**Kick-off: tracked smoke exhaust and firefighting robot**

City and industrial fire brigades lose people in tunnels, car parks and large halls because nobody can see or breathe there. They ask us for a radio-controlled tracked robot that goes in first. It blows the smoke out with a large fan, adds water mist to the air, throws a solid jet and pushes debris aside with a front blade. We expect to build 40 a year.

What it must do:
- Move 90,000 m³/h of air in a tunnel, counting the air that the stream drags along, for an hour without a stop for energy.
- Raise the fan's axis to 2.2 m, and aim it from level to 50° up.
- Mist 8 L/s; jet 80 L/s at 10 bar.
- Take water from four DN80 fire hoses at 14 bar, with surges to 16 bar. Full hoses drag with 5 kN and can snatch with 10 kN.
- Drive at 4 km/h and climb a 20° loading ramp.
- Survive 25 kN on the blade's edge when it runs into debris.
- Stay upright while it does all this.
- Stop, and shut its water within 5 s, if the radio link is lost.

Limits:
- For transport, 2.6 m long, 1.5 m wide and 2.5 m high. Ready to run, 3,000 kg.
- Radiant heat, soot and spray at work; frost in storage.
- Fan openings guarded to ISO 13857. Electrics 24 V, as on the brigades' vehicles.

Build cost should stay under €140,000, and tooling for the whole product under €60,000.

We have our own machining, sheet metal, welding and paint shops. Our regular suppliers cover castings, forgings, plastics, rubber, composites, gears, hydraulics, springs and electronics.

---

**What sets the size**

I start with the air. A fast stream drags still air along, so I plan for 60,000 m³/h through the fan itself, or 16.7 m³/s. Through a 720 mm outlet that leaves at 16.7 / 0.407 = 41 m/s. An impeller of 790 mm at 2,600 rpm suits that flow. The entrained share is a guess until we measure it in a tunnel.

The jet sets the forces. 80 L/s through a 48 mm throat leaves at 44 m/s and pushes back with 3.5 kN; I use 3.6 kN. That push acts high up and backwards, so it decides stability, the tilt drive and the yoke.

**Energy**

The fan motor takes 190 N m × 272 rad/s = 52 kW. A battery for an hour of that holds about 60 kWh, and then keeps the robot at a charger for hours. A 75 kW diesel refuels in minutes. With hydraulic losses the fan asks about 65 kW of it, or 17 L/h. The fuel tank holds 444 × 164 × 312 mm = 22.7 L.

A shaft or belt from engine to fan would have to follow both lift and tilt. Hoses do that easily, so a 45 cm³ piston motor sits inside the duct and a tandem pump on the engine feeds it. The second pump serves tracks, lift, tilt and blade through one valve bank. A small winch for dragging wreckage is electric, so it needs no valve section.

**Getting the fan up and aimed**

A single boom is simplest, but it would turn the barrel by the 53° of its swing, and the tilt drive would need 123° of travel instead of 70°. I choose parallel links, 1,230 mm long and 260 mm apart at their pins. They keep the yoke upright and carry the fan's axis from its low position to 2,548 mm. A slewing ring would add weight and a water swivel; the tracks can aim the barrel sideways.

Two 50 mm cylinders lift. At 180 bar each gives 35 kN, on a lever of 0.25 m at the bottom and 0.16 m at the top. I allow 550 kg for barrel, water, yoke and links: 550 × 9.81 × 1.215 = 6.6 kN m at the bottom, against 17 kN m available. At the top the load falls to 3.1 kN m, against 11.

The barrel tilts on a helical rotary actuator at each side, which brings its own bearings and seals. The jet lies 335 mm above the trunnions: 3,600 × 0.335 = 1,206 N m. That pushes the nose up, while weight and water, an estimated 545 N m with the barrel level, pull it down. Their help fades as the barrel points up, so I leave it out. If the inlets surge to 16 bar, instead of the 13 that I estimate for the full jet, the drive has to hold 1,206 × 16 / 13 = 1,484 N m, against 2 × 930 = 1,860 N m at 210 bar.

When the barrel points up, the intake's lower edge swings down on a radius of 620 mm. A straight cross beam in the yoke, 560 mm under the trunnions, would be hit. The beam therefore bows forward.

**Standing still against the jet**

I estimate the centre of mass 0.56 m ahead of the rear idler with the lift down. The 2,600 kg dry weight then holds 2,600 × 9.81 × 0.56 = 14.3 kN m. The jet asks 3.6 × 2.05 = 7.4 and the hoses 5 × 0.4 = 2.0 kN m, so the steady full jet has 1.5 in hand on level ground. A surge with a 10 kN snatch asks 7.4 × 16 / 13 + 4.0 = 13.1 kN m, too close for an estimate: the centre of mass must be measured.

Fully raised, the weight holds about 11.7 kN m and the same jet and hoses ask 12.4. The robot would tip. To hold it with 1.35 in hand I would need about 400 kg of ballast in the nose, which breaks the mass limit, and tracks that reach further back would run into the tower. Instead the controller reads lift, tilt, slope and jet pressure, and narrows the nozzle: about 2 kN at the top, and 1.2 kN there on a 10° slope.

**Tracks and blade**

An oval track would put the drive down in the mud and water. I lift the sprocket to 417 mm and accept a taller belt. Each bought drive gives 1,700 N m at a pitch radius of 142 mm, so the pair pulls 24 kN. The ramp needs 2,700 × 9.81 × (sin 20° + 0.1) = 11.7 kN. At 103 rpm the robot does 5.5 km/h.

The front idler recoils 15 mm on a spring caged at 24.5 kN, above the 23 kN that rated pull puts on it in reverse. Idler axles are quenched and tempered 42CrMo4; wheels are C45, and the sprockets are cut from 450 HB wear plate.

The blade hangs on two 20 mm arms of S355. If one arm takes the whole 25 kN at ground level, the moment is at most 25 × 205 mm = 5.1 kN m. On a section of 20 × 90 mm that is 190 MPa, and the push together with the cylinder's pull adds some 25 MPa. The yield at this thickness is 345 MPa.

**Water**

Two inlets a side enter a manifold, a riser and an arched hose. Each hose ends in a chamber on the barrel. Two tubes under the shell join the chambers, so all four inlets feed the jet as well as the mist. Thirty nozzles of 16 L/min make the 8 L/s. The water parts we make are stainless 304, and relief valves open at 16 bar. With the barrel raised and its valves held open, drain cocks empty the lines against frost.

**Making forty a year for the price**

The tooling budget rules out large castings and moulds. Hull, tower, links, yoke, blade and track frames are laser-cut plate, folded and welded, with pivots reamed after welding so that distortion doesn't matter. Bells and cones are spun. Only the track covers and barrel shells are pressed. The shells are 3 mm aluminium, since a plastic cover could soften beside a fire. The fan blades justify a wax die: 320 a year of a twisted shape. Drives, actuators, cylinders, valves and cooler are bought complete.

The cooler sits behind the rear door. 46 kW from the water and 14 kW from the oil warm 2 m³/s of air by 25 K.

**Hoses, assembly and service**

Oil hoses and cables run through rubber-lined guides along the links, with a slack loop at the yoke. The guides on the yoke keep them below the swinging intake.

The hull is welded first. Each undercarriage is built aside and screwed on from outside. Tanks, engine with pumps, valves and cooler follow from above and behind, then hood and deck, links, yoke and blade. The barrel is built on a bench, with its impeller balanced, and hoisted in between the cheeks, with shims of 1 to 3 mm to suit the welded parts. Manifolds and track covers come last. With the lift down, the hood's front draws off over the deck and bares air filter and valves.

**Check against the brief**

- Air, 90,000 m³/h: to be tested.
- One hour of fan: met by calculation, about 1.2 h usable.
- Height: met, 2,548 mm. Aim: the travel is met, −10° to 60°; holding it against the full jet in a surge, with 25% of torque in hand by calculation, is to be tested.
- Mist, 8 L/s: the nozzles' rating gives it at 10 bar; the loss in their two 20 mm feeds, at 13 m/s, is to be tested.
- Jet, 80 L/s at 10 bar: with the lift down on level ground the nozzle's rating gives it, if the supply suffices, which is to be tested; missed when raised, where it is throttled. Is the full jet with the lift down enough for the brigades? More would take the ballast and a higher mass limit.
- Supply at 14 bar: I estimate a need of 13 bar; to be tested. Strength in a 16 bar surge isn't shown: the water parts' flat walls and welds are to be worked out. The 10 kN snatch: to be tested.
- Speed: met, 5.5 km/h. Ramp: the pull suffices, 24 kN against 11.7, but 20° is missed at the ramp's foot. The tow eye touches the ground there from about 16°, and the blade, fully raised, clears a 20° ramp by only some 20 mm. The tow eye must sit higher; how much is to be worked out.
- 25 kN on the blade: the arms hold a push at mid-width by calculation; a hit on a corner and the hull's welds are to be tested. The corner puts 25 × 894 / 588 = 38 kN on one arm, some 330 MPa, so the arms must first get thicker or a closer sum.
- Upright: depends on the controller and on an estimated centre of mass; to be tested. Raised on a 10° slope, a 10 kN snatch asks 1.2 × 2.88 + 4.0 = 7.5 kN m, and the weight holds about 7.4. The thrust limit, now set for 5 kN of drag, must be lowered.
- Link lost: two relays in series cut engine and valves, and the water valves close by springs in about 3 s; to be tested.
- Size: met, 2.28 × 1.32 × 2.19 m; the slack of the arched hoses may add about 0.1 m of height. Mass: about 2,700 kg by estimate, to be weighed.
- ISO 13857: missed at the outlet, which is open. The blades lie 0.95 m inside it, but 720 mm lets a shoulder in, so it still needs a guard. At that depth, bars with gaps of up to 120 mm will do; what they cost in air is to be measured. At the intake, gaps between the guard's rings are about 19 mm or less, some 190 mm from the blades. The gap beside the dome is 22 mm wide, about 200 mm from the hub. That is at the limit for a short slot, so it is to be gauged.
- 24 V: met. Heat, soot, spray and frost: to be tested.
- Build cost and tooling: not costed. Folded plate, few press tools and bought drives serve it.

A weak spot that stays open: the 1,200 mm blade is narrower than the tracks. It must grow to their 1,300 mm, unless the brigades, whom I still have to ask, can do without.

The model that follows still has the open outlet, the low tow eye, the 1,200 mm blade on 20 mm arms and the thrust limit for 5 kN of drag. I won't release it until all four are settled.

design.py (build123d, millimetres) builds the pieces and their assembly, and ends with product, the parts list, where each made piece names the folder of its shop programs. Its other words: bodies: what moves as one, the first standing still; joins: how the copies of a body hold; joints: a tree, each at 0 in the pose drawn; stops: copies that meet at the end of a range; loops: pins that close a linkage; couples: gears, screws, belts and cables; springs: their two ends; cables: drawn only; order: each copy with the way it comes from, and how far; show: about six seconds of the product at work; digs: goes into the ground; yearly: how many are made in a year; spec: the ratings, loads, sizes and flows of such a product; drives: what moves each axis; tools: tool points with their payload. Part 1 of 7:

FILE: design.py
"""Tracked firefighting and smoke exhaust robot: diesel-hydraulic crawler with a ducted fan on a parallel lift."""

from collections import namedtuple
from functools import cache
from math import acos, asin, atan2, cos, degrees, dist, hypot, pi, radians, sin, sqrt, tan

from build123d import *


SIDES = (-1, 1)  # right, left; x is forward
X, Y, Z = Vector(1, 0, 0), Vector(0, 1, 0), Vector(0, 0, 1)
CLEAR = {3: 3.4, 4: 4.5, 5: 5.5, 6: 6.6, 8: 9, 10: 11, 12: 13.5, 16: 17.5}  # clearance holes by thread
PITCH = {3: 0.5, 4: 0.7, 5: 0.8, 6: 1, 8: 1.25, 10: 1.5, 12: 1.75, 16: 2, 20: 2.5, 24: 3}
G_QUARTER, G_QUARTER_PITCH = 13.16, 1.337  # G 1/4
G_INCH, G_INCH_PITCH = 33.25, 2.309  # G 1
G_WATER, G_WATER_PITCH, G_WATER_L = 75.2, 2.309, 22  # G 2 1/2
STEM, STEM_PITCH, STEM_L = 16, 1.5, 16  # M16 x 1.5 stems of lamps, aerials and sensors
BUTTON, BUTTON_PITCH, BUTTON_L, PANEL_FIT = 22, 1.5, 16, 0.3  # M22 x 1.5 bodies of buttons and locks
PORT, PORT_PITCH, PORT_L = 60, 2, 20  # ISO 6149 M60 x 2 tank ports
CLINCH = {5: (6.4, 8.7, 2), 6: (8.7, 11, 4)}  # self-clinching nuts: hole, body and height
WELD_FIT, GROMMET_T = 0.3, 2
EDGE_BREAK = 0.3  # on cut edges, before the coat

# Undercarriage
TRACK_Y, BELT_W, BELT_T, TREAD_H, CORD = 500, 300, 24, 18, 14
LUG_H, LUG_IN, LUG_OUT = 20, 14, 38
IDLER_R, ROLLER_R, SPROCKET_R = 108, 55, 128
WHEEL_W, WHEEL_GROOVE_W, WHEEL_GROOVE_H = 150, 84, 24
# A wheel's bearings and the depth of their seats; its DIN 3760 seals, packed with grease; its bore; the axle's body, flats and screws; their DIN 6340 washers
Hub = namedtuple("Hub", "d od w seat seal_d seal_w bore body flats screw thread_l washer_d washer_t")
ROLLER_HUB = Hub(d=25, od=52, w=20.6, seat=30, seal_d=35, seal_w=7, bore=44, body=31, flats=21, screw=12, thread_l=22, washer_d=35, washer_t=5)  # 3205-2RS
# The drive's peak puts 32 kN on an idler: 16 kN on each bearing of 28 kN static rating, and 150 MPa in the axle, which is of quenched and tempered bar
IDLER_HUB = Hub(d=35, od=72, w=27, seat=37, seal_d=50, seal_w=8, bore=62, body=42, flats=30, screw=16, thread_l=26, washer_d=45, washer_t=6)  # 3207-2RS
BEARING_FIT, AXLE_FIT, AXLE_FILLET, END_FLOAT = 0.02, 0.01, 0.8, 0.1  # the outer rings turn in N7 seats; the inner rings stand on g5 seats
AXLE_END, AXLE_FLAT_L, SLOT_FIT, SLOT_L, COLLAR_FIT, COLLAR_LEAD = 94.5, 11.5, 0.3, 80, 0.05, 3
BULKHEAD_T, BULKHEAD_Z = 20, (158, 278)
RUN_Z = BELT_T + TREAD_H
REAR_IDLER, FRONT_IDLER, DRIVE = (20, RUN_Z + IDLER_R), (1120, RUN_Z + IDLER_R), (157, 417)
ROLLERS = [(250 + 215 * n, RUN_Z + ROLLER_R) for n in range(4)]
CARRIER_RUN = (400, 528)  # along the upper run from the sprocket
TEETH, TOOTH_H, TOOTH_ROOT, TOOTH_TIP, SPROCKET_T = 17, 18, 22, 8, 20
HUB_D, HUB_PCD, HUB_FLANGE_D, DRIVE_BOLTS = 160, 186, 208, 8
FRAME_GAP, FRAME_T, FRAME_LOW, FRAME_TOP, FRAME_FRONT, FRAME_NOSE_Z = 168, 12, 66, 255, 950, 292
FRAME_IN, FRAME_OUT = TRACK_Y - FRAME_GAP / 2 - FRAME_T, TRACK_Y + FRAME_GAP / 2 + FRAME_T
SHELF_Z, SHELF_T, SHELF_X = 170, 8, 170
GUIDE, GUIDE_WALL, GUIDE_X, SHANK, SHANK_WALL, SHANK_X = 70, 4, (790, 935), 60, 5, 750
TENSION_Z = SHELF_Z + SHELF_T + GUIDE / 2
FORK_X, FORK_PLATE, FORK_PLATE_T, RECOIL = 995, (120, 120), 20, 15
# 438 N/mm: caged at 24.5 kN, above the 23 kN that rated pull puts on the idler in reverse; 31 kN and 650 MPa at full recoil, over 30 mm short of solid.
# Hot coiled to EN 13906-1, with ground ends, and preset against a stop at SPRING_SET before fitting
SPRING_D, SPRING_WIRE, SPRING_L, SPRING_FREE, SPRING_SET, SPRING_COILS = 110, 22, 290, 346, 265, 8
SEAT_T, SEAT_SPIGOT, SEAT_SPIGOT_L, SEAT_CUP, SEAT_CUP_L, SEAT_WELL, SEAT_FLOOR = 16, 62, 49, 77, 16, 50, 20
SPRING_X = SHANK_X - SEAT_T - SPRING_L
TIE_ROD, ADJUSTER_RAM, ADJUSTER_OUT, ADJUSTER_NECK = 24, 45, 37, 26  # let down, the idler comes back 35: 70 mm of slack for lugs 20 high
ABUTMENT_T, ABUTMENT_H = 25, 90
ABUTMENT_X = SPRING_X - SEAT_T - ADJUSTER_NECK - ADJUSTER_OUT - ABUTMENT_T
RIB_L, RIB_H, RIB_T, RIB_IN = 200, 44, 10, 17  # ribs beside and under the travel drive
MOUNT_X, MOUNT_Z, MOUNT_PAD, MOUNT_TUBE, MOUNT_WALL = (330, 770), 235, (150, 190, 20), (120, 100), 6
# The hull stands on a foot at each outrigger. All screws go in from outside: three up into the belly, and two past the frame's plates into a nut plate.
MOUNT_FOOT, MOUNT_FOOT_T, MOUNT_FOOT_BOLTS, MOUNT_FOOT_BOLT_Y = (265, 365), 16, (-48, 0, 48), 295
MOUNT_BOLTS, MOUNT_BOLT_Z, NUT_PLATE, SOCKET_WAY = (-5, 45), 312, (100, 50, 15), 38
COVER_CORNERS = [(28, 163, 98), (1124, 155, 88), (165, 425, 98)]
COVER_Y, COVER_H, COVER_T, COVER_STEP = 636, 18, 3, 9
COVER_RECESS = [(40, 20), (1174, 20), (1081, 113), (133, 113)]
COVER_POSTS = [(130, 205), (500, 225), (610, 320), (930, 200)]
POST_D = 24

# Hull and tower
HULL_Y, HULL_T, BELLY_Z, BELLY_T, LEDGE_Z, LEDGE_Y, HULL_CHAMFER = 335, 10, 150, 15, 588, 265, 28
HULL_IN, FLOOR_Z = HULL_Y - HULL_T, BELLY_Z + BELLY_T
NOSE_X, CHIN_X, CHIN_Z = 1365, 1090, 400
WALL_X, WALL_T, TOW_EYE_T = -150, 12, 15
TOWER_X, TOWER_Z, TOWER_IN, TOWER_OUT, TOWER_T, TOWER_LIP = -318, 1195, 396, 492, 8, 376
TOWER_Y, TOWER_TOP, ROOF_T, CAP_T = (TOWER_IN + TOWER_OUT) / 2, 1228, 6, 4
TOWER_EDGE = [(-195, BELLY_Z), (-160, 250), (-12, 570), (-12, 610), (-52, 830), (-75, TOWER_TOP), (-272, TOWER_TOP), (-292, TOWER_Z + 10)]
LAMP_Y, LAMP_Z, STOP_Z, ISOLATOR_Z, KEY_Z = 441, (290, 1003), 814, 698, (767, 686)
ROOF_X, AERIAL_X, AERIAL_Y, AERIAL_H = -250, -282, 268, 332
REAR_CAMERA_Y, GAS_Y, SOUNDER_Y, BEACON_Y = 180, 82, -6, -125
PANEL_X, PANEL_T, PANEL_Y, PANEL_Z, PANEL_LIP, PANEL_BEND = -342, 3, 352, (190, 1177), 404, 8
PANEL_SCREWS = [(side * 392, z) for side in SIDES for z in (230, 530, 900, 1140)]
DOOR_Y, DOOR_Z, DOOR_LAP = (-300, 314), (220, 924), 10
DOOR_X = PANEL_X - PANEL_T
MESH_Y, MESH_H, MESH_Z, MESH_T, MESH_LAP = 275, 190, (354, 573, 792), 1.5, 10
MESH_SLOT, MESH_PITCH = (47, 7), (51, 10)
HINGE_Z, HINGE_Y, HINGE_H, HINGE_LEAF, HINGE_R = (409, 733), -302, 62, 26, 6
DOOR_LOCK, HATCH_LOCK, LOCK_FACE = (270, 571), (78, 1054), (70, 64)
HATCH_Y, HATCH_Z, HOOK_T = (-304, 125), (991, 1122), 2
DISPLAY, DISPLAY_SIZE, DISPLAY_BODY, DISPLAY_SCREWS, DISPLAY_FRAME_W = (241, 1057), (130, 102), (104, 76), (116, 88), 156
STRIPE_Z, STRIPE, STRIPE_PITCH = 958, (96, 33), 215
HOOD_Y, HOOD_T, HOOD_TOP, HOOD_EDGE, HOOD_FRONT, HOOD_KNEE, HOOD_BROW, HOOD_FOOT = 305, 3, 1085, 30, 675, 645, 368, 725
HOOD_SCREW_Y, HOOD_SCREW_Z, LEDGE_SCREW_Y = 330, (660, 1000), 284
# Four panels, screwed together. With the lift down the front draws out over the deck and bares air filter and valves
HOOD_SEAM, HOOD_FLANGE, HOOD_TOP_SCREW_X, HOOD_TOP_SCREW_Y, HOOD_SLOPE_SCREW_Z, HANDLE_Z = 310, 34, (-115, 285, 335), 258, (700, 1000), 880
VENT = [(262, 632), (570, 632), (285, 1042), (-25, 1042)]
HOSE_NOTCH_X, HOSE_NOTCH = -55, (130, 584, 25)  # open below, so that the hood lifts off over the hoses
VENT_T, VENT_SLOT_H, VENT_Z = 2, 24, [672 + 48 * n for n in range(8)]
VENT_SCREWS = [(275, 645), (535, 645), (420, 820), (272, 1029), (8, 1029), (146, 820)]
GUARD_T, GUARD_LIP, GUARD_LIP_X, SIDE_GUARD = 3, 22, (965, 1208), [(955, 560), (850, 440), (850, 325), (1325, 325), (1325, 445), (1230, 560)]
SIDE_GUARD_SCREWS = [(880, 350), (1295, 350), (990, 520), (1200, 520)]
DECK_T, DECK_SCREW_X = 8, (770, 930, 1330)
WINCH, WINCH_Z, WINCH_BOLTS, FRONT_CAMERA = (1230, 45), 645, (76, 168), (1268, -232)
HEADLAMP_Y, HEADLAMP_Z = 190, 500

# Lift
LINK_L, LINK_ANGLE, LINK_SPACING, PIVOT = 1230, 12, 260, (-200, 840)
LINK_W, LINK_T, UPPER_H, LOWER_H, CRANK_X = 56, 6, 84, 100, (640, 795)
PIN_D, RAM_PIN_D, PIN_FIT, PIN_HEAD, PIN_HEAD_T, PIN_FLAG, PIN_RELIEF = 35, 30, 0.05, 30, 6, 7, 4
BOSS_D, BUSH_OD, BUSH_L, TOWER_BOSS_L, YOKE_BOSS_L, SPACER_D = 60, 39, 30, 78, 60, 42
YOKE_X, YOKE_Z = PIVOT[0] + LINK_L * cos(radians(LINK_ANGLE)), PIVOT[1] + LINK_L * sin(radians(LINK_ANGLE))
YOKE_IN, YOKE_OUT, CHEEK_Y, YOKE_T, YOKE_W, YOKE_WEB_T, YOKE_BEND = 470, 556, 600, 12, 186, 8, 36
YOKE_Y, YOKE_LOW, YOKE_KNEE, CHEEK_Z, BRACE_Z = (YOKE_IN + YOKE_OUT) / 2, 1002, 1450, 1578, 1630
CRANK = YOKE_Y - TOWER_Y
BEAM_X, BEAM_R, BEAM_H, BEAM_T, BEAM_WEB_T = -258, (498, 588), 156, 8, 6
YOKE_LAMP_Z, YOKE_CAMERA_Z = 1224, 1512
RAM_BORE, RAM_ROD, RAM_TUBE, RAM_EYE, RAM_EYE_W, RAM_NECK = 50, 30, 60, 60, 35, 34
RAM_PISTON, RAM_GLAND, RAM_VALVE_L, RAM_PORT_Z, RAM_PORT_PITCH = 50, 67, 56, 46, 28
# Closed length, stroke, length of the tube and middle of the holding valve. The cylinders bottom just outside the ranges, before any link meets another.
LIFT_RAM_SIZE, BLADE_RAM_SIZE = (573, 205, 480, 114), (437, 150, 380, 72)
LIFT_FOOT, LUG, LUG_T, LUG_R = (-123, 593), (590, -97), 10, 33
HOSE_GUIDE_X, HOSE_GUIDE_W, HOSE_OUT, HOSE_WAY = (380, 600), 92, 31, (80, 50, 12)  # wide enough for crimped hose ends
# A guide on each post of the yoke keeps hoses and cables under the swing of the intake bell
YOKE_GUIDE_X, YOKE_GUIDE_Z = -60, YOKE_LOW + BEAM_H + HOSE_GUIDE_W / 2
LIFT_RANGE, PITCH_RANGE, BLADE_RANGE = (-3, 50), (-10, 60), (-28, 4.5)

# Blade
BLADE_PIVOT, BLADE_FOOT, BLADE_EYE = (1230, 205), (1165, 500), (1620, 425)
BLADE_HEEL, BLADE_LEAN, BLADE_Y, BLADE_H, BLADE_LOW, BLADE_STEP = (1821, 221), 34, 600, 322, 284, (320, 358)
BLADE_T, BLADE_CAP_T, BLADE_DEEP, BLADE_TOE, BLADE_KNEE, EDGE_T, EDGE_H = 12, 6, 52, 66, 145, 12, 108
EDGE_OVER, EDGE_LAND, EDGE_SCREW_Y = 26, 4, [170 * n for n in range(-3, 4)]  # the edge meets the floor before the heel
ARM_T, ARM_Y, ARM_EYE = 20, HULL_IN - 1 - YOKE_BOSS_L / 2, 45
ARM_LUG_Y = HULL_IN - YOKE_BOSS_L - 2 - YOKE_T
TUNNEL_Y, TUNNEL_X = 40, 1100

# Barrel, measured from the trunnion
TRUNNION_Z = 1718
DUCT_R, DUCT_T, DUCT_X = 400, 3, (-290, 560)
BELL_R, BELL_X, BELL_BAND = 472, -399, 36
OUTLET_R, OUTLET_X, RING_X, RING, RING_WALL, NOZZLES = 369, 810, 752, 40, 4, 30
NOZZLE_BORE, NOZZLE_SOCKET_L, FEED_D, FEED_BORE, FEED_L, FEED_R, FEED_SPREAD = 11, 11, 25, 20, 45, 395, 3.5
RING_R = OUTLET_R + DUCT_T + RING / 2 + 0.05  # the ring's ends are welded together on the cone
SHELL_R, SHELL_T, SHELL_X, SHELL_TAPER_X, SHELL_NOSE_R, UNDER_X = 455, 3, (-335, 805), 430, 418, -85
UPPER_EDGE, LOWER_EDGE, LIP_DRAFT, SHELL_WINDOW = 72, 20, 1.5, ((105, 635), (250, 392))
JET_WINDOW_X, WINDOW_R, LOWER_NOTCH, NOTCH_R, SHELL_WASHER_T = 760, 40, (135, -255), 20, 1.6
SHELL_SCREWS = {"upper": [(x, a) for a, front in ((15, 400), (90, 430), (165, 400)) for x in (-240, 20, front)],
                "lower": [(x, a) for a in (-12, -90, -168) for x in (190, 400)]}
STRIP_ANGLE, STRIP_H, STRIP_T, STRIP_KNEE, STRIP_BEND, STRIP_END, STRIP_POST_X = 6.5, 80, 3, 470, 3, 780, (-255, 230, 440)
STUD_D, STUD_L, DUCT_POST_D, POST_SPIGOT, POST_HOLE, POST_THREAD_L, POST_BEVEL = 16, 10, 20, 15.9, 16.12, 16, 2
SADDLE_Y, SADDLE_T, SADDLE_X, SADDLE_Z, SADDLE_WAIST, SADDLE_RIB_X = 413, 12, (-285, 125), (-245, 96), 28, (-230, 108)
ACTUATOR_D, ACTUATOR_FLANGE_D, ACTUATOR_FLANGE_T, ACTUATOR_PCD, CHEEK_PCD, ACTUATOR_BOLTS = 136, 180, 16, 158, 96, 8
SPIGOT_D, SPIGOT_L, DOWEL_D, DOWEL_L = 25, 10, 20, 30  # centre each actuator in its saddle plate and its cheek
SHIM_T = 2  # picked from 1 to 3 to suit the welded yoke and barrel
POD_R, POD_T, POD_X, MOTOR_X, MOTOR_PLATE_T, TAIL_L, TAIL_PLAY = 135, 3, (-124, 200), -100, 12, 190, 0.5
MOTOR_PILOT, MOTOR_BOLTS, MOTOR_SHAFT, KEY_W, KEY_H, KEY_L = 127, 114.5, 32, 10, 8, 45  # SAE C flange, DIN 6885 key
VANES, VANE_T, VANE_X = 7, 4, (-95, 150)
FAN_X, FAN_R, BLADES, FAN_HUB, FAN_HUB_L, FAN_BOSS_L, FAN_RIM = -180, 395, 8, 260, 100, 62, 196
FOOT, FOOT_SCREW, FOOT_THREAD_L, ROOT_R, PEG_D, PEG_L = (100, 90, 18), (30, 26), 21, 5, 6, 16
PEG_SLOT, PEG_DEPTH, PEG_LEAD = (8, 6.03), PEG_L / 2 + 1, 0.4  # one dowel places a blade; the other clocks it, in a slot that points at the first
BALANCE_D, BALANCE_DEPTH, HUB_CLAMPS = 236, 20, 150  # tapped holes for balancing screws in both faces; holes to hold the hub by
WASHER_D, WASHER_T = 56, 8
FOIL = [(136, 35, 50, 13), (220, 46, 38, 10), (310, 55, 29, 8), (400, 60, 23, 6)]  # radius, half width, angle, thickness
SPOKES, SPOKE_T, SPOKE_W, GUARD_WIRE, GUARD_X = 24, 3, 20, 6, (-432, -395)
GUARD_RINGS = [*[160 + 25 * n for n in range(12)], 450]
RIM_WASHER_T = 3  # picked from 1 to 5 to suit the welded guard and bell
RIM_T, RIM_W, RIM_SCREWS, DOME_R, DOME_T, DOME_X = 6, 24, 8, 135, 2, (-488, -405)
PIPE_D, PIPE_BORE, PIPE_L, PIPE_ANGLE, PIPE_R, PIPE_STUD_X, THROAT = 80, 64, 32, 46, 466, (285, 385), 48
# Each hose ends in a chamber. Two tubes under the shell join the chambers, so that all four inlets feed the jet as well as the mist.
CHAMBER_X, CHAMBER_W, CHAMBER_T, CHAMBER_BEND, CHAMBER_LOW, CHAMBER_FLOOR, CRADLE_RIM = (265, 425), 100, 8, 15, 401, 403.5, 5
CHAMBER_TOP, PIPE_X = PIPE_R + PIPE_D / 2, (CHAMBER_X[0] - CHAMBER_T - PIPE_L, CHAMBER_X[1] + CHAMBER_T + PIPE_L)
CROSS_W, CROSS_H, CROSS_WALL, CROSS_R, CROSS_X, CROSS_WINDOW = 60, 40, 4, 429, (305, 385), (405.9, 446.7)
PITOT_X, PITOT_HEAD, PITOT_HEAD_L, PITOT_SPIGOT, PITOT_D, PITOT_L, PITOT_BORE, PITOT_TIP, PITOT_THREAD_L = 405, 26, 12, 20, 10, 36, 4, 7, 12.5
SENSOR_L, SENSOR_STEM, SENSOR_SEAL_T = 55, 12, 2
HOSE_R, HOSE_X = 540, 45
FAIRING_R, FAIRING_W, FAIRING_X, FAIRING_T = 518, (128, 110), (255, 540), 2
FAIRING_DEEP, FAIRING_FLARE, FAIRING_DEEP_X = 380, 68, (10, 760)

# Water inlets
RISER, RISER_Z, RISER_WALL, CLAMP_Z = (-175, 560), (560, 1170), 3, (622, 1183)
HOSE_END_L, MANIFOLD_FOOT, RELIEF_L = 80, 34, 72
INLET_Z, INLET_L, MANIFOLD_X, MANIFOLD_W, MANIFOLD_T, MANIFOLD_Z = (332, 476), 48, (-225, -125), 100, 8, (285, 450)
MANIFOLD_BEND, BRACKET_PAD_T, DRAIN_X, DRAIN_SLOT = 15, 10, 16.5, 40
# The brackets take the pull of the supply hoses, 10 kN a side
BRACKET, BRACKET_SCREWS = [(-268, 312), (-146, 312), (-93, 470), (-93, 553), (-268, 553)], [(-250, 404), (-250, 535), (-111, 490), (-158, 330)]
COUPLING_NECK, COUPLING_NOSE, COUPLING_GROOVE = 76, (56, 80), (60, 68)  # the whole nose stands outside the pod
INLET_POD = [(-305, 272), (-305, 548), (-250, 605), (-126, 605), (-92, 467), (-165, 272)]
INLET_POD_Y, INLET_POD_T, INLET_POD_EDGE, INLET_SLOT, INLET_POD_SCREWS = 622, 2, 14, 92, [(-190, 400), (-175, 520)]

# Power unit and electrics
CRANK_Z, ENGINE_X, ENGINE_FAN_Z, ENGINE_FEET = 390, (-80, 560), 600, ((-20, 465), 225)
# The mounts are captive, and meet their stops after 2.5 each way. With rocking, the fan moves 7 in a gap of 12, and the pump's end 9 in a gap of 20.
PAD, BUFFER_H, BUFFER_BOLTS, BUFFER_FLANGE_T = (140, 80, 25), 50, [(-55, 0), (55, 0)], 4
FOOT_Z = FLOOR_Z + PAD[2] + BUFFER_H
PUMP_L, PUMP_W, PUMP_SUCTION = 500, 190, (450, -70, -154)
# Swivel elbows on the pump, from the middle of its flange: x, y, z and the hose's diameter
PUMP_ELBOWS = {"fan pressure": (215, -45, 174, 28), "fan return": (150, -45, 142, 28), "fan drain": (60, -45, 114, 12), "drive drain": (62, 22, 146, 12),
               "flush": (130, 18, 165, 30), "pressure": (450, 40, 160, 28), "signal": (400, -15, 150, 10)}
# 2 m3/s through door, cooler and louvres, at about 550 Pa, carry off 46 kW from the water and 14 kW from the oil
COOLING_X, COOLING_R, SHROUD_R, SHROUD_X, WALL_OPENING = -133, 230, 245, -128, 500  # the blades reach two thirds of their depth into the shroud
FAN_GUARD_PITCH, FAN_GUARD_WIRE = 11, 3
CAN_X, CAN_Y, CAN_Z, CAN_D, CAN_L, CAN_BAR_X, CAN_BAR_Z, CAN_FOOT_T = -70, 130, 975, 160, 420, (15, 300), (868, 884), 4
TAIL_PIPE, TAIL_PIPE_HOLE, TAIL_PIPE_OUT = 56, 104, 20
TANK_X, TANK_Y, TANK_W, TANK_H, TANK_T, TANK_BASE_T, TANK_EAR = 820, 222, 170, 315, 3, 6, 30
TANK_L, TANK_PORT_X, SOCKET_D, SOCKET_L, FILLER_D = 450, (-160, -50, 150), 70, 22, 68
ELBOW, PLUG, PLUG_PITCH, PLUG_HOLE = 62, 16, 1.5, 36  # DIN 908 drain plugs, reached through the belly
# The oil tank stands beside the pump and reaches under it. Its 36 L stand 40 below the top: they flood the pump, and the filter's cap lies 115 over them.
OIL_X, OIL_Y, OIL_TOP, OIL_STEP, OIL_SUCTION, OIL_SENDER = (570, 1070), (-20, 307), 525, (110, 275), (620, 222), (255, 420)
FILTER, FILTER_BOWL, FILTER_HEAD, FILTER_RING, FILTER_RING_T, FILTER_FLANGE_T, FILTER_PCD, FILTER_INLET = (850, 205), 90, 96, 146, 12, 10, 124, (-55, 28, 29)
VALVE_X, VALVE_Y, VALVE_W, VALVE_H, VALVE_PITCH, VALVE_THREAD_L, VALVE_ROWS = 536, 135, 112, 130, 42, 18, (-48, -26, -4, 18)
# The sections from right to left: the diameter of their hoses, and the height of their swivel elbows and tees. Blade, lift and pitch are limited to 210 bar.
VALVE_SECTIONS = {"blade": (12, 14), "right track": (20, 18), "lift": (14, 40), "pitch": (12, 40), "left track": (20, 18)}
VALVE_FEEDS, FEED_SLOPE, FEED_ELBOW_L = {"pressure": (20, 160, 55), "return": (-16, 205, 100)}, 55, 40  # elbows on the inlet section, turned forward and down
VALVE_SHELF_X, VALVE_SHELF_Y, VALVE_SHELF_T, SHELF_FOOT_W, SHELF_FOOT_T, SHELF_SCREW_X = (461, 555, 598), (138, 299), 10, 30, 12, (478, 538)
VALVE_Z = LEDGE_Z + SHELF_FOOT_T + VALVE_SHELF_T
BATTERY, BATTERY_SIZE, BATTERY_Z, TRAY_T, STRAP_T, STRAP_W = (1218, 157), (165, 197, 170), 398, 6, 3, 40
FOAM_SQUEEZED, TERMINAL, TERMINAL_L, FUSE_L = 4, (60, 140), 12, 26
COOLER_Y, COOLER_Z, COOLER_SCREWS = 300, (215, 880), [(side * 335, z) for side in SIDES for z in (290, 810)]
BOX, BOX_SIZE, BOX_WALL, GLANDS, GLAND_PITCH, GLAND_Z = (-90, 1080), (380, 180, 80), 4, 8, 34, 19
BOARD, BOARD_T, BOARD_R, BOARD_STANDOFF = (300, 130), 1.6, 3, 8
BOARD_ROWS = (58, -6, -58)  # the middle row of posts holds relays and switches against the shaking of engine and tracks
BOARD_HOLES = [(n * 2 * GLAND_PITCH, y) for y in BOARD_ROWS for n in range(-2, 3)]
PLUG_Y, PLUG_BACK, PLUG_PINS = 64, 9, (4, 8, 14, 6, 8, 8, 10)  # the row of Micro-Fit plugs along the board's lower edge
RADIO, RADIO_SIZE, TILT = (240, 1085), (150, 130, 60), (356, 1110)
COOLER_PORTS = [(-255, 335), (-170, 850), (255, 335), (255, 835)]  # water on the right, oil on the left
# A header on the water core takes the coolant's expansion. Its pressure cap is the circuit's highest point, and is reached through the hatch
HEADER_X, HEADER_Y, HEADER_Z = (-145, -50), (-160, 100), 912
COOLER_NECK, COOLER_NECK_D, COOLER_CAP_D, COOLER_CAP_Z, OVERFLOW_Z = (-121, 72), 40, 56, (967, 985), 955  # the cap lifts off behind the control box
COOLER_STUBS, STUB_X = (32, 32, 22, 22), WALL_X + 45  # beaded to DIN 71550; hose and clamp go on in front of the tower wall
WALL_HOLE, DRIVE_HOLE, LEAD_HOLE, POST_WINDOW = (262, 935, 64), 120, 44, (64, 110, 20)
RAM_WINDOW, RAM_WINDOW_AT, RAM_WINDOW_RIM = (132, 92, 20), (-80, 702), 20  # clears the lift hoses over the cylinder's whole swing


# ---------------------------------------------------------------- places

def at(x=0, y=0, z=0, way=Z, across=None):
    """A place whose z axis points along way."""
    way = Vector(way).normalized()
    return Plane((x, y, z), across or (Y if abs(way.X) > 0.99 else (X - way * way.X)), way).location


def polar(r, angle, centre=(0, 0)):
    return centre[0] + r * cos(radians(angle)), centre[1] + r * sin(radians(angle))


def circle_of(count, d, centre=(0, 0), start=None):
    return [polar(d / 2, (180 / count if start is None else start) + 360 * n / count, centre) for n in range(count)]


def corners_of(w, h, centre=(0, 0)):
    return [(centre[0] + u * w / 2, centre[1] + v * h / 2) for u in SIDES for v in SIDES]


def aimed(start, end, y=0):
    """A place in the side view whose x axis runs from start toward end."""
    return Location((start[0], y, start[1]), (0, -degrees(atan2(end[1] - start[1], end[0] - start[0])), 0))


def around(angle):
    """Turns z to that angle above the barrel's left side."""
    return Location((0, 0, 0), (angle - 90, 0, 0))


def run_angle(a, b):
    """Direction of the outward normal on the belt's run from wheel a to wheel b."""
    return degrees(atan2(b[1] - a[1], b[0] - a[0]) - acos((a[2] - b[2]) / dist(a[:2], b[:2])))


WHEELS = [(*DRIVE, SPROCKET_R), (*REAR_IDLER, IDLER_R), (*FRONT_IDLER, IDLER_R)]
UPPER_RUN = run_angle(WHEELS[2], WHEELS[0])
CARRIERS = [polar(s, UPPER_RUN - 90, polar(SPROCKET_R - ROLLER_R, UPPER_RUN, DRIVE)) for s in CARRIER_RUN]
AXLES = [REAR_IDLER, FRONT_IDLER, *ROLLERS, *CARRIERS]
AXLE_WAYS = [180, 0, *[-90] * len(ROLLERS), *[90] * len(CARRIERS)]  # each wheel goes in from the side that its load comes from
HUBS = [IDLER_HUB] * 2 + [ROLLER_HUB] * (len(AXLES) - 2)
PIVOTS = [PIVOT, (PIVOT[0], PIVOT[1] + LINK_SPACING)]
YOKE_PINS = [(YOKE_X, YOKE_Z), (YOKE_X, YOKE_Z + LINK_SPACING)]
LIFT_EYE = polar(hypot(*LUG), LINK_ANGLE + degrees(atan2(LUG[1], LUG[0])), PIVOT)
BARREL = Location((YOKE_X, 0, TRUNNION_Z))
BLADE = Location((BLADE_HEEL[0], 0, BLADE_HEEL[1]), (0, -BLADE_LEAN, 0))
CHIN = degrees(atan2(CHIN_Z - BELLY_Z, NOSE_X - CHIN_X))
BLADE_RAKE = degrees(atan2(BLADE_TOE - BLADE_DEEP, BLADE_KNEE))
EDGE = Location((BLADE_TOE, 0, 0), (0, -BLADE_RAKE, 0))


# ---------------------------------------------------------------- features

def rounded(corners):
    """A polygon; a third number rounds that corner."""
    face = Face(Wire.make_polygon([c[:2] for c in corners]))
    for c in corners:
        if len(c) > 2 and c[2]:
            face = face.fillet_2d(c[2], [face.vertices().sort_by_distance((c[0], c[1], 0))[0]])
    return face


def outline(*corners):
    """A polygon in the open sketch."""
    add(rounded(corners))


def holes(d, *centres):
    """Round holes in the open sketch."""
    with Locations(*centres):
        Circle(d / 2, mode=Mode.SUBTRACT)


def window(w, h, r, *centres):
    with Locations(*centres):
        RectangleRounded(w, h, r, mode=Mode.SUBTRACT)


def pin_seat(d, *centres):
    """The bore of a pivot pin and the M6 hole of its flag screw."""
    holes(d, *centres)
    holes(6, *[(x + d / 2 + PIN_FLAG, z) for x, z in centres])


def axle_seat(n, mode=Mode.SUBTRACT):
    """The slot of the n-th axle: its flats lie between the sides, and its load presses it into the round end."""
    with BuildSketch(mode=Mode.PRIVATE) as slot:
        Circle((HUBS[n].d + SLOT_FIT) / 2)
        Rectangle(SLOT_L, SLOT_L, align=(Align.MIN, Align.CENTER))
        Rectangle(2 * SLOT_L, HUBS[n].flats + SLOT_FIT, mode=Mode.INTERSECT)
    with Locations(AXLES[n]):
        add(slot.sketch, rotation=AXLE_WAYS[n], mode=mode)


def drill(d, reach, *places):
    """Holes in the open part, reaching that far both ways from each place."""
    with Locations(*places):
        Cylinder(d / 2, 2 * reach, mode=Mode.SUBTRACT)


def block(x, y, z, r=0, along=Axis.Z, mode=Mode.ADD):
    """A block between the limits x, y and z, with the edges along one axis rounded."""
    (x0, x1), (y0, y1), (z0, z1) = sorted(x), sorted(y), sorted(z)
    solid = Solid.make_box(x1 - x0, y1 - y0, z1 - z0, Plane((x0, y0, z0)))
    add(solid.fillet(r, solid.edges().filter_by(along)) if r else solid, mode=mode)


def rod(d, start, way, length, mode=Mode.ADD):
    add(Solid.make_cylinder(d / 2, length, Plane(start, z_dir=way)), mode=mode)


def turned(*corners):
    """A body of revolution about z from its half section (radius, z, corner radius)."""
    with BuildPart() as body:
        with BuildSketch(Plane.XZ):
            outline(*corners)
        revolve(axis=Axis.Z)
    return body.part


def sleeve(od, bore, length, edge=0.5):
    """A turned sleeve on z = 0 with all four edges broken."""
    with BuildPart() as body:
        with BuildSketch():
            Circle(od / 2)
            Circle(bore / 2, mode=Mode.SUBTRACT)
        extrude(amount=length)
        chamfer(body.edges().filter_by(GeomType.CIRCLE), edge)
    return body.part


def blind_thread(d, depth, top):
    """Half section of a blind tapped hole below top, from the drill's point to the countersunk mouth."""
    core, drilled = (d - PITCH[d]) / 2, depth + 2 * PITCH[d]
    return [(0, top - drilled - core * tan(radians(31))), (core, top - drilled), (core, top - depth), (d / 2, top - depth), (d / 2, top - 0.5), (d / 2 + 0.5, top)]


def wrap(wheels, out):
    """The outline of a band that lies that far outside the wheels (x, z, radius)."""
    edges = []
    for before, wheel, after in zip(wheels[-1:] + wheels, wheels, wheels[1:] + wheels[:1]):
        come, go = run_angle(before, wheel), run_angle(wheel, after)
        spot = lambda w, angle: polar(w[2] + out, angle, w)
        edges.append(Edge.make_three_point_arc(spot(wheel, come), spot(wheel, come + (go - come) % 360 / 2), spot(wheel, go)))
        edges.append(Edge.make_line(spot(wheel, go), spot(after, go)))
    return Wire(edges)


def thickened(line, t):
    """Corners of a wall of thickness t on the right of the line (x, y, corner radius)."""
    ways = [(Vector(b[:2]) - Vector(a[:2])).normalized() for a, b in zip(line, line[1:])]
    far = []
    for point, come, go in zip(line, ways[:1] + ways, ways + ways[-1:]):
        spot = Vector(point[:2]) + (come + go).cross(Z) * (t / (1 + come.dot(go)))
        far.append((spot.X, spot.Y, point[2] + (t if come.cross(go).Z > 0 else -t) if len(point) > 2 else 0))
    return [*line, *far[::-1]]


def folded(t, r, inward, *facets):
    """Folded sheet from the facets of one skin; the metal lies inward of the first.

    Each further facet is a flange, bent with inner radius r from the first facet that shares an edge with it.
    Other shared edges stay open as corner seams."""
    facets = [[Vector(p) for p in facet] for facet in facets]
    edges = [list(zip(f, f[1:] + f[:1])) for f in facets]
    normals = [Face(Wire.make_polygon(f)).normal_at() for f in facets]
    into = lambda i, k: normals[i].cross(edges[i][k][1] - edges[i][k][0]).normalized()
    metal = [normals[0] if normals[0].dot(Vector(inward)) > 0 else -normals[0]]
    setback, bends = [[0] * len(f) for f in facets], []
    for j in range(1, len(facets)):
        shared = [(i, k, m) for i in range(j) for k, (a, b) in enumerate(edges[i]) for m, (c, d) in enumerate(edges[j])
                  if min((a - c).length + (b - d).length, (a - d).length + (b - c).length) < 0.01]
        for n, (i, k, m) in enumerate(shared):
            half = tan(radians((-into(i, k)).get_angle(into(j, m))) / 2)
            outside = into(j, m).dot(metal[i]) > 0
            setback[i][k] = setback[j][m] = (t * half + 0.1) if n else (r + t * outside) * half
            if n == 0:
                metal.append(into(j, m).cross(metal[i].cross(-into(i, k))))
                bends.append((i, k, j, m, outside))
    flats = []
    for i, facet in enumerate(facets):
        flats.append([])
        for k, point in enumerate(facet):
            u, v, su, sv = into(i, k - 1), into(i, k), setback[i][k - 1], setback[i][k]
            c = u.dot(v)
            flats[i].append(point + (u * (su - sv * c) + v * (sv - su * c)) / (1 - c * c) if su or sv else point)
    solids = [Solid.extrude(Face(Wire.make_polygon(flat)), way * t) for flat, way in zip(flats, metal)]
    folds = {(i, k) for bend in bends for i, k in (bend[:2], bend[2:4])}
    for i, k, j, m, outside in bends:
        start, along = flats[i][k], (edges[i][k][1] - edges[i][k][0]).normalized()
        spans = []
        for f, e in ((i, k), (j, m)):
            a, b = flats[f][e], flats[f][(e + 1) % len(flats[f])]
            relief = [(b - a).normalized() * t * ((f, (e + step) % len(flats[f])) in folds) for step in (-1, 1)]
            spans.append(sorted((p - start).dot(along) for p in (a + relief[0], b - relief[1])))
        low, high = max(s[0] for s in spans), min(s[1] for s in spans)
        a, b = start + along * low, start + along * high
        section = Face(Wire.make_polygon([a, b, b + metal[i] * t, a + metal[i] * t]))
        hinge = Axis(a + metal[i] * (r + t if outside else -r), (-into(i, k)).cross(into(j, m)))
        solids.append(Solid.revolve(section, (-into(i, k)).get_angle(into(j, m)), hinge))
    add(solids[0].fuse(*solids[1:]).clean())


def folded_strip(t, r, inward, profile, y0, y1):
    """A strip from y0 to y1, folded to a profile (x, z)."""
    folded(t, r, inward, *[[(a[0], y0, a[1]), (b[0], y0, b[1]), (b[0], y1, b[1]), (a[0], y1, a[1])] for a, b in zip(profile, profile[1:])])


def at_y(y, points):
    return [(p[0], y, p[1]) for p in points]


def opposite(left):
    """The right-hand piece to a left-hand one."""
    with BuildPart() as right:
        add(mirror(left, about=Plane.XZ, mode=Mode.PRIVATE))
    return right.part


# ---------------------------------------------------------------- undercarriage

def bearing_y(hub):
    """From a wheel's middle to each of its bearings."""
    return WHEEL_W / 2 - hub.seat


def track_wheel(r, hub):
    """Two treads astride the belt's guide lugs, with a seat for a bearing and a seal at each end.

    The bearings are pressed in by both rings until they meet the axle's shoulders, so that the axle's screws don't preload them."""
    end, groove, seat, floor = WHEEL_W / 2, WHEEL_GROOVE_W / 2, (hub.od - BEARING_FIT) / 2, bearing_y(hub) - END_FLOAT
    half = [(hub.bore / 2, floor), (seat, floor), (seat, end - 1), (seat + 1, end), (r - 3, end), (r, end - 3), (r, groove), (r - WHEEL_GROOVE_H, groove)]
    return turned(*half, *[(x, -z) for x, z in half[::-1]])


def make_idler():
    return track_wheel(IDLER_R, IDLER_HUB)


def make_roller():
    return track_wheel(ROLLER_R, ROLLER_HUB)


def wheel_axle(hub):
    """Ends short of the frame's outer faces: each screw draws washer, plate, collar and inner ring tight against a shoulder."""
    shoulder, seat = bearing_y(hub), (hub.d - AXLE_FIT) / 2
    half = [*blind_thread(hub.screw, hub.thread_l, AXLE_END), (seat - 1, AXLE_END), (seat, AXLE_END - 1), (seat, shoulder, AXLE_FILLET), (hub.body / 2, shoulder)]
    with BuildPart() as axle:
        add(turned(*half, *[(x, -z, *r) for x, z, *r in half[::-1]]))
        for side, end in corners_of(2, 2):
            block((-hub.d, hub.d), (side * hub.flats / 2, side * hub.d), (end * (AXLE_END - AXLE_FLAT_L), end * AXLE_END), mode=Mode.SUBTRACT)
    return axle.part


def make_axle():
    return wheel_axle(ROLLER_HUB)


def make_idler_axle():
    return wheel_axle(IDLER_HUB)


def collar_length(hub):
    return FRAME_GAP / 2 - bearing_y(hub) - hub.w


def wheel_collar(hub):
    """Hardened and ground: the seal runs on it. The end on z = 0 leads into the lip, and bears on the inner ring."""
    bore, r, top = (hub.d + COLLAR_FIT) / 2, hub.seal_d / 2, collar_length(hub)
    return turned((bore + 0.5, 0), (r - COLLAR_LEAD / 2, 0), (r, COLLAR_LEAD), (r, top - 0.5), (r - 0.5, top), (bore + 0.5, top), (bore, top - 0.5), (bore, 0.5))


def make_axle_collar():
    return wheel_collar(ROLLER_HUB)


def make_idler_collar():
    return wheel_collar(IDLER_HUB)


def make_sprocket():
    with BuildPart() as sprocket:
        with BuildSketch():
            Circle(SPROCKET_R)
            with PolarLocations(0, TEETH, start_angle=90):
                Polygon((SPROCKET_R - 2, -TOOTH_ROOT / 2), (SPROCKET_R + TOOTH_H, -TOOTH_TIP / 2),
                        (SPROCKET_R + TOOTH_H, TOOTH_TIP / 2), (SPROCKET_R - 2, TOOTH_ROOT / 2), align=None)
            holes(HUB_D + 0.8, (0, 0))
            holes(CLEAR[12], *circle_of(DRIVE_BOLTS, HUB_PCD))
        extrude(amount=SPROCKET_T / 2, both=True)
    return sprocket.part


def frame_plate(*rear_top):
    """A side of the track frame, with a hump for the carrier rollers."""
    with BuildPart() as plate:
        with BuildSketch(Plane.XZ):
            outline((-25, 110, 30), (60, FRAME_LOW, 30), (FRAME_FRONT, FRAME_LOW, 20), (FRAME_FRONT, FRAME_NOSE_Z, 10), (CARRIERS[1][0] + 55, FRAME_NOSE_Z, 20),
                    (CARRIERS[1][0] + 40, CARRIERS[1][1] + 25, 30), (CARRIERS[0][0] - 30, CARRIERS[0][1] + 42, 30), *rear_top)
            for n in (0, *range(2, len(AXLES))):
                axle_seat(n)
        extrude(amount=FRAME_T / 2, both=True)
    return plate.part


def make_frame_inner_plate():
    with BuildPart() as plate:
        add(frame_plate((DRIVE[0] + 70, DRIVE[1] + 100, 60), (DRIVE[0] - 62, DRIVE[1] + 138, 105), (-25, 230, 60)))
        with BuildSketch(Plane.XZ):
            with Locations(DRIVE):
                Circle(HUB_D / 2 + 0.25)
            with Locations(*circle_of(DRIVE_BOLTS, HUB_PCD, DRIVE)):
                Circle(CLEAR[12] / 2)
            with Locations((MOUNT_X[0] + sum(MOUNT_BOLTS) / 2, MOUNT_BOLT_Z)):
                SlotCenterToCenter(span(MOUNT_BOLTS), SOCKET_WAY)  # for the socket wrench
        extrude(amount=FRAME_T, both=True, mode=Mode.SUBTRACT)
    return plate.part


def make_frame_outer_plate():
    with BuildPart() as plate:
        add(frame_plate((380, FRAME_TOP + 20, 30), (60, FRAME_TOP, 30), (-25, 200, 30)))
        with BuildSketch(Plane.XZ):
            with Locations((SPRING_X - SEAT_T - ADJUSTER_NECK / 2 - 5, TENSION_Z)):
                RectangleRounded(90, 44, 20)  # for the grease gun
        extrude(amount=FRAME_T, both=True, mode=Mode.SUBTRACT)
    return plate.part


def make_frame_shelf():
    spring = ABUTMENT_X + ABUTMENT_T + 15
    with BuildPart() as shelf:
        with BuildSketch():
            outline(*[(x, y * FRAME_GAP / 2) for x, y in ((SHELF_X, -1), (GUIDE_X[0], -1), (GUIDE_X[0], 1), (SHELF_X, 1))])
            window(120, 80, 30, (255, 0))  # mud falls through
            window(2 * (GUIDE_X[0] - spring), 96, 12, (GUIDE_X[0], 0))
        extrude(amount=SHELF_T)
    return shelf.part


def make_guide_bulkhead():
    """Closes round each end of the fork's guide, and leads the idler's load into both plates of the frame."""
    with BuildPart() as bulkhead:
        with BuildSketch(Plane.YZ):
            with Locations((0, sum(BULKHEAD_Z) / 2)):
                Rectangle(FRAME_GAP, span(BULKHEAD_Z))
            window(GUIDE + WELD_FIT, GUIDE + WELD_FIT, 2 * GUIDE_WALL, (0, TENSION_Z - WELD_FIT / 2))
        extrude(amount=BULKHEAD_T)
    return bulkhead.part


def make_abutment():
    with BuildPart() as plate:
        with BuildSketch(Plane.YZ):
            with Locations((0, (ABUTMENT_H - GUIDE) / 2)):
                Rectangle(FRAME_GAP, ABUTMENT_H)
            holes(CLEAR[12], (0, 0))
        extrude(amount=ABUTMENT_T)
    return plate.part


def make_drive_rib():
    """Runs along x from the outrigger, and stands out from the inner plate along y."""
    with BuildPart() as rib:
        with BuildSketch():
            outline((0, 0), (RIB_L, 0), (RIB_L, 10), (RIB_L / 2, RIB_H, 60), (0, RIB_H))
        extrude(amount=RIB_T / 2, both=True)
    return rib.part


def box_tube(w, h, wall, length):
    with BuildPart() as tube:
        with BuildSketch():
            RectangleRounded(w, h, 2 * wall)
            RectangleRounded(w - 2 * wall, h - 2 * wall, wall, mode=Mode.SUBTRACT)
        extrude(amount=length)
    return tube.part


def make_fork_guide():
    return box_tube(GUIDE, GUIDE, GUIDE_WALL, GUIDE_X[1] - GUIDE_X[0])


def make_fork_shank():
    return box_tube(SHANK, SHANK, SHANK_WALL, FORK_X - FORK_PLATE_T - SHANK_X)


FORK_Z = (TENSION_Z - 95, TENSION_Z + 42)

def make_idler_fork():
    y, (x, z), (low, high) = FRAME_GAP / 2 + FRAME_T, FRONT_IDLER, FORK_Z
    arm = [(FORK_X, low), (FORK_X + 60, low), (x, z - 44), (x + 36, z - 30), (x + 36, z + 36), (FORK_X + 60, high), (FORK_X, high)]
    with BuildPart() as fork:
        folded(FRAME_T, 20, X, [(FORK_X, -y, low), (FORK_X, y, low), (FORK_X, y, high), (FORK_X, -y, high)], at_y(-y, arm), at_y(y, arm))
        with BuildSketch(Plane.XZ):
            axle_seat(AXLES.index(FRONT_IDLER), Mode.ADD)
        extrude(amount=y, both=True, mode=Mode.SUBTRACT)
    return fork.part


def make_fork_plate():
    """Spreads the shank's load over the fork's back."""
    with BuildPart() as plate:
        with BuildSketch(Plane.YZ):
            RectangleRounded(*FORK_PLATE, 8)
        extrude(amount=-FORK_PLATE_T)
    return plate.part


SEAT_SCREW = at(SPRING_D / 2, 0, SEAT_T + SEAT_CUP_L / 2, X)


def make_spring_seat():
    """The spring bears on z = 0. The tie rod's nut lies in the well, and the fork's shank in the cup."""
    top, floor, bore = SEAT_T + SEAT_CUP_L, SEAT_FLOOR - SEAT_SPIGOT_L, (TIE_ROD + 1) / 2
    with BuildPart() as seat:
        add(turned((bore, -SEAT_SPIGOT_L), (SEAT_SPIGOT / 2 - 1, -SEAT_SPIGOT_L), (SEAT_SPIGOT / 2, 1 - SEAT_SPIGOT_L), (SEAT_SPIGOT / 2, 0), (SPRING_D / 2, 0),
                   (SPRING_D / 2, top), (SEAT_CUP / 2 + 1, top), (SEAT_CUP / 2, top - 1), (SEAT_CUP / 2, SEAT_T), (SEAT_WELL / 2, SEAT_T), (SEAT_WELL / 2, floor), (bore, floor)))
        drill(8, SPRING_D / 4, SEAT_SCREW)
    return seat.part


def make_recoil_spring():
    with BuildPart() as spring:
        Cylinder(SPRING_D / 2, SPRING_L, align=(Align.CENTER, Align.CENTER, Align.MIN))
        Hole(SPRING_D / 2 - SPRING_WIRE)
    return spring.part


OUTRIGGER_L = FRAME_IN - HULL_Y - MOUNT_PAD[2]


def make_outrigger():
    return box_tube(*MOUNT_TUBE, MOUNT_WALL, OUTRIGGER_L)


def make_outrigger_pad():
    with BuildPart() as pad:
        with BuildSketch(Plane.XZ):
            half, top = MOUNT_PAD[0] / 2, BELLY_Z + MOUNT_PAD[1]
            outline((-half, BELLY_Z), (half, BELLY_Z), (half, top, 12), (-half, top, 12))
            holes(CLEAR[16], *[(x, MOUNT_BOLT_Z) for x in MOUNT_BOLTS])
            holes(40, (0, MOUNT_Z))
        extrude(amount=MOUNT_PAD[2] / 2, both=True)
    return pad.part


def make_outrigger_foot():
    with BuildPart() as foot:
        with BuildSketch():
            with Locations((0, sum(MOUNT_FOOT) / 2)):
                RectangleRounded(MOUNT_PAD[0], span(MOUNT_FOOT), 8)
            holes(CLEAR[16], *[(x, MOUNT_FOOT_BOLT_Y) for x in MOUNT_FOOT_BOLTS])
        extrude(amount=-MOUNT_FOOT_T)
    return foot.part


def make_nut_plate():
    with BuildPart() as plate:
        with BuildSketch():
            RectangleRounded(*NUT_PLATE[:2], 8)
            holes(16, *[(side * span(MOUNT_BOLTS) / 2, 0) for side in SIDES])
        extrude(amount=NUT_PLATE[2])
    return plate.part


COVER_POST_L = COVER_Y + COVER_H - COVER_T - FRAME_OUT


def make_cover_post():
    return sleeve(POST_D, 8, COVER_POST_L)


def cover_form(sunk):
    """The track cover as a solid, lying on z = 0; sunk moves all its faces inward."""
    slant = sunk * sqrt(2)
    with BuildPart() as form:
        extrude(Face(wrap(COVER_CORNERS, -slant)), amount=COVER_H - sunk, dir=Z, taper=45)
        with BuildSketch(Plane.XY.offset(COVER_H - COVER_STEP - sunk)):
            outline(*COVER_RECESS)
            offset(amount=slant - sunk - COVER_STEP, kind=Kind.INTERSECTION)
        with BuildSketch(Plane.XY.offset(COVER_H + COVER_STEP - sunk)):
            outline(*COVER_RECESS)
            offset(amount=slant - sunk + COVER_STEP, kind=Kind.INTERSECTION)
        loft(ruled=True, mode=Mode.SUBTRACT)
    return form.part


@cache
def make_right_track_cover():
    with BuildPart() as cover:
        add(cover_form(0))
        add(cover_form(COVER_T), mode=Mode.SUBTRACT)
        extrude(Face(wrap(COVER_CORNERS, -COVER_T * sqrt(2))), amount=COVER_H, dir=Z, mode=Mode.INTERSECT)
        drill(CLEAR[8], COVER_T + 1, *[at(x, z, COVER_H) for x, z in COVER_POSTS])
    return cover.part


def make_left_track_cover():
    return opposite(make_right_track_cover())


# ---------------------------------------------------------------- hull and tower

MOUNT_SCREWS = [(x + u, MOUNT_BOLT_Z) for x in MOUNT_X for u in MOUNT_BOLTS]
BELLY_SCREWS = [(x + u, side * MOUNT_FOOT_BOLT_Y) for side in SIDES for x in MOUNT_X for u in MOUNT_FOOT_BOLTS]
TANK_SCREWS = corners_of(TANK_L + TANK_EAR, 60)
OIL_TANK_SCREWS = [*[(OIL_X[0] - TANK_EAR / 2, y) for y in (125, 200)], *[(x, OIL_Y[0] - TANK_EAR / 2) for x in (700, 1055)]]
VALVE_SCREWS = corners_of(80, 240, (VALVE_X, 0))
SHELF_SCREWS = [(x, side * LEDGE_SCREW_Y) for side in SIDES for x in SHELF_SCREW_X]
FILLERS = [(TANK_X + TANK_PORT_X[2], side * TANK_Y) for side in SIDES]  # fuel, oil
FILTER_SCREWS = circle_of(4, FILTER_PCD, start=0)
HOOD_FOOT_X = (HOOD_FRONT + HOOD_FOOT) / 2 + 4


def make_belly():
    y, tail, neck, top = HULL_IN, TOWER_X + TOWER_T, WALL_X - WALL_T, LEDGE_Z - HULL_T
    shoulder = HULL_CHAMFER + 4
    with BuildPart() as belly:
        folded(BELLY_T, 25, Z,
               [(tail, -TOWER_IN, BELLY_Z), (WALL_X, -TOWER_IN, BELLY_Z), (WALL_X, -y, BELLY_Z), (CHIN_X, -y, BELLY_Z),
                (CHIN_X, y, BELLY_Z), (WALL_X, y, BELLY_Z), (WALL_X, TOWER_IN, BELLY_Z), (tail, TOWER_IN, BELLY_Z)],
               [(CHIN_X, -y, BELLY_Z), (NOSE_X, -y, CHIN_Z), (NOSE_X, y, CHIN_Z), (CHIN_X, y, BELLY_Z)],
               [(NOSE_X, -y, CHIN_Z), (NOSE_X, -y, top - shoulder), (NOSE_X, shoulder - y, top), (NOSE_X, -LEDGE_Y + 1, top), (NOSE_X, -LEDGE_Y + 1, LEDGE_Z),
                (NOSE_X, LEDGE_Y - 1, LEDGE_Z), (NOSE_X, LEDGE_Y - 1, top), (NOSE_X, y - shoulder, top), (NOSE_X, y, top - shoulder), (NOSE_X, y, CHIN_Z)])
        block((NOSE_X - 40, NOSE_X + 1), (-TUNNEL_Y, TUNNEL_Y), (CHIN_Z, 535), mode=Mode.SUBTRACT)  # slot for the blade cylinder
        with Locations(aimed((CHIN_X, BELLY_Z), (NOSE_X, CHIN_Z))):
            with Locations((320, 0, 0)):
                Box(160, 2 * TUNNEL_Y, 60, mode=Mode.SUBTRACT)
        drill(10, BELLY_T + 1, *[at(TANK_X + x, y - TANK_Y, FLOOR_Z) for x, y in TANK_SCREWS], *[at(x, y, FLOOR_Z) for x, y in OIL_TANK_SCREWS])
        drill(16, BELLY_T + 1, *[at(x, y, FLOOR_Z) for x, y in BELLY_SCREWS])
        drill(60, BELLY_T + 1, at(200, 0, FLOOR_Z), at(neck - 70, 150, FLOOR_Z))  # drains
        drill(PLUG_HOLE, BELLY_T + 1, *[at(TANK_X, side * TANK_Y, FLOOR_Z) for side in SIDES])
        drill(STEM, BELLY_T + 1, *[at(NOSE_X, side * HEADLAMP_Y, HEADLAMP_Z, X) for side in SIDES])
    return belly.part


@cache
def make_left_hull_side():
    knee, inner = LEDGE_Z - HULL_CHAMFER, HULL_Y - HULL_CHAMFER
    with BuildPart() as side:
        folded(HULL_T, 12, -Y,
               at_y(HULL_Y, [(WALL_X, BELLY_Z), (1280, BELLY_Z), (NOSE_X, 290), (NOSE_X, knee), (WALL_X, knee)]),
               [(NOSE_X, HULL_Y, knee), (WALL_X, HULL_Y, knee), (WALL_X, inner, LEDGE_Z), (NOSE_X, inner, LEDGE_Z)],
               [(WALL_X, inner, LEDGE_Z), (NOSE_X, inner, LEDGE_Z), (NOSE_X, LEDGE_Y, LEDGE_Z), (WALL_X, LEDGE_Y, LEDGE_Z)])
        with BuildSketch(Plane.XZ.offset(-HULL_Y)):
            with Locations(*MOUNT_SCREWS):
                Circle(CLEAR[16] / 2)
            with Locations(*SIDE_GUARD_SCREWS):
                Circle(6 / 2)
            with Locations(BLADE_PIVOT):
                Circle(PIN_D / 2)
            with Locations(DRIVE):
                Circle(DRIVE_HOLE / 2)  # hoses of the travel drive
        extrude(amount=HULL_T, mode=Mode.SUBTRACT)
        drill(8, HULL_T + 1, *[at(x, LEDGE_SCREW_Y, LEDGE_Z) for x in (*SHELF_SCREW_X, HOOD_FOOT_X, *DECK_SCREW_X)])
    return side.part


def make_right_hull_side():
    return opposite(make_left_hull_side())


BOX_SCREWS = corners_of(BOX_SIZE[0] + 24, 120, BOX)
RADIO_SCREWS = [(RADIO[0], RADIO[1] + side * (RADIO_SIZE[1] / 2 + 12)) for side in SIDES]
CAN_SCREWS = [(x, side * CAN_Y + u * (CAN_D / 2 + 16)) for side in SIDES for x in CAN_BAR_X for u in SIDES]
TILT_SCREWS = [(TILT[0], TILT[1] + side * 34) for side in SIDES]


def make_tower_wall():
    with BuildPart() as wall:
        with BuildSketch(Plane.YZ):
            outline((-TOWER_IN, FLOOR_Z), (TOWER_IN, FLOOR_Z), (TOWER_IN, TOWER_Z), (-TOWER_IN, TOWER_Z))
            holes(WALL_OPENING, (0, ENGINE_FAN_Z))
            holes(WALL_HOLE[2], *[(side * WALL_HOLE[0], WALL_HOLE[1]) for side in SIDES])
            holes(60, *COOLER_PORTS)
            holes(8, *COOLER_SCREWS, *[(side * HOOD_SCREW_Y, z) for side in SIDES for z in HOOD_SCREW_Z])
            holes(6, *BOX_SCREWS, *RADIO_SCREWS, *TILT_SCREWS)
        extrude(amount=-WALL_T)
    return wall.part


ROOF_STEMS = [(AERIAL_X, -AERIAL_Y), (AERIAL_X, AERIAL_Y), *[(ROOF_X, y) for y in (REAR_CAMERA_Y, GAS_Y, SOUNDER_Y, BEACON_Y)]]


def make_tower_roof():
    with BuildPart() as roof:
        with BuildSketch():
            outline((TOWER_X + TOWER_T, -TOWER_IN), (WALL_X, -TOWER_IN), (WALL_X, TOWER_IN), (TOWER_X + TOWER_T, TOWER_IN))
            holes(STEM + PANEL_FIT, *ROOF_STEMS)
        extrude(amount=ROOF_T)
    return roof.part


@cache
def tower_post():
    """Back and outer side of the left post, bent from one plate."""
    with BuildPart() as post:
        folded(TOWER_T, 12, -Y,
               at_y(TOWER_OUT, [(TOWER_X, BELLY_Z), *TOWER_EDGE, (TOWER_X + 24, TOWER_Z), (TOWER_X, TOWER_Z)]),
               [(TOWER_X, y, z) for y, z in ((TOWER_OUT, BELLY_Z), (TOWER_OUT, TOWER_Z), (TOWER_LIP, TOWER_Z), (TOWER_LIP, BELLY_Z))])
        for d, centres in ((PIN_D, PIVOTS), (RAM_PIN_D, [LIFT_FOOT])):
            drill(d, TOWER_T + 1, *[at(x, TOWER_OUT, z, Y) for x, z in centres])
            drill(6, TOWER_T + 1, *[at(x + d / 2 + PIN_FLAG, TOWER_OUT, z, Y) for x, z in centres])
        drill(8, TOWER_T + 1, *[at(RISER[0], TOWER_OUT, z, Y) for z in CLAMP_Z])
        drill(CLEAR[10], TOWER_T + 1, *[at(x, TOWER_OUT, z, Y) for x, z in BRACKET_SCREWS])
        drill(6, TOWER_T + 1, *[at(TOWER_X, y, z, X) for y, z in PANEL_SCREWS if y > 0])
        drill(STEM, TOWER_T + 1, *[at(TOWER_X, LAMP_Y, z, X) for z in LAMP_Z])
        drill(BUTTON + PANEL_FIT, TOWER_T + 1, at(TOWER_X, LAMP_Y, STOP_Z, X))
    return post.part


def make_left_post():
    with BuildPart() as post:
        add(tower_post())
        drill(STEM, TOWER_T + 1, at(TOWER_X, LAMP_Y, KEY_Z[1], X))
    return post.part


def make_right_post():
    with BuildPart() as post:
        add(opposite(tower_post()))
        drill(STEM, TOWER_T + 1, at(TOWER_X, -LAMP_Y, KEY_Z[0], X))
        drill(BUTTON + PANEL_FIT, TOWER_T + 1, at(TOWER_X, -LAMP_Y, ISOLATOR_Z, X))
    return post.part


POST_WINDOWS = [(-255, z) for z in (330, 740, 950)]
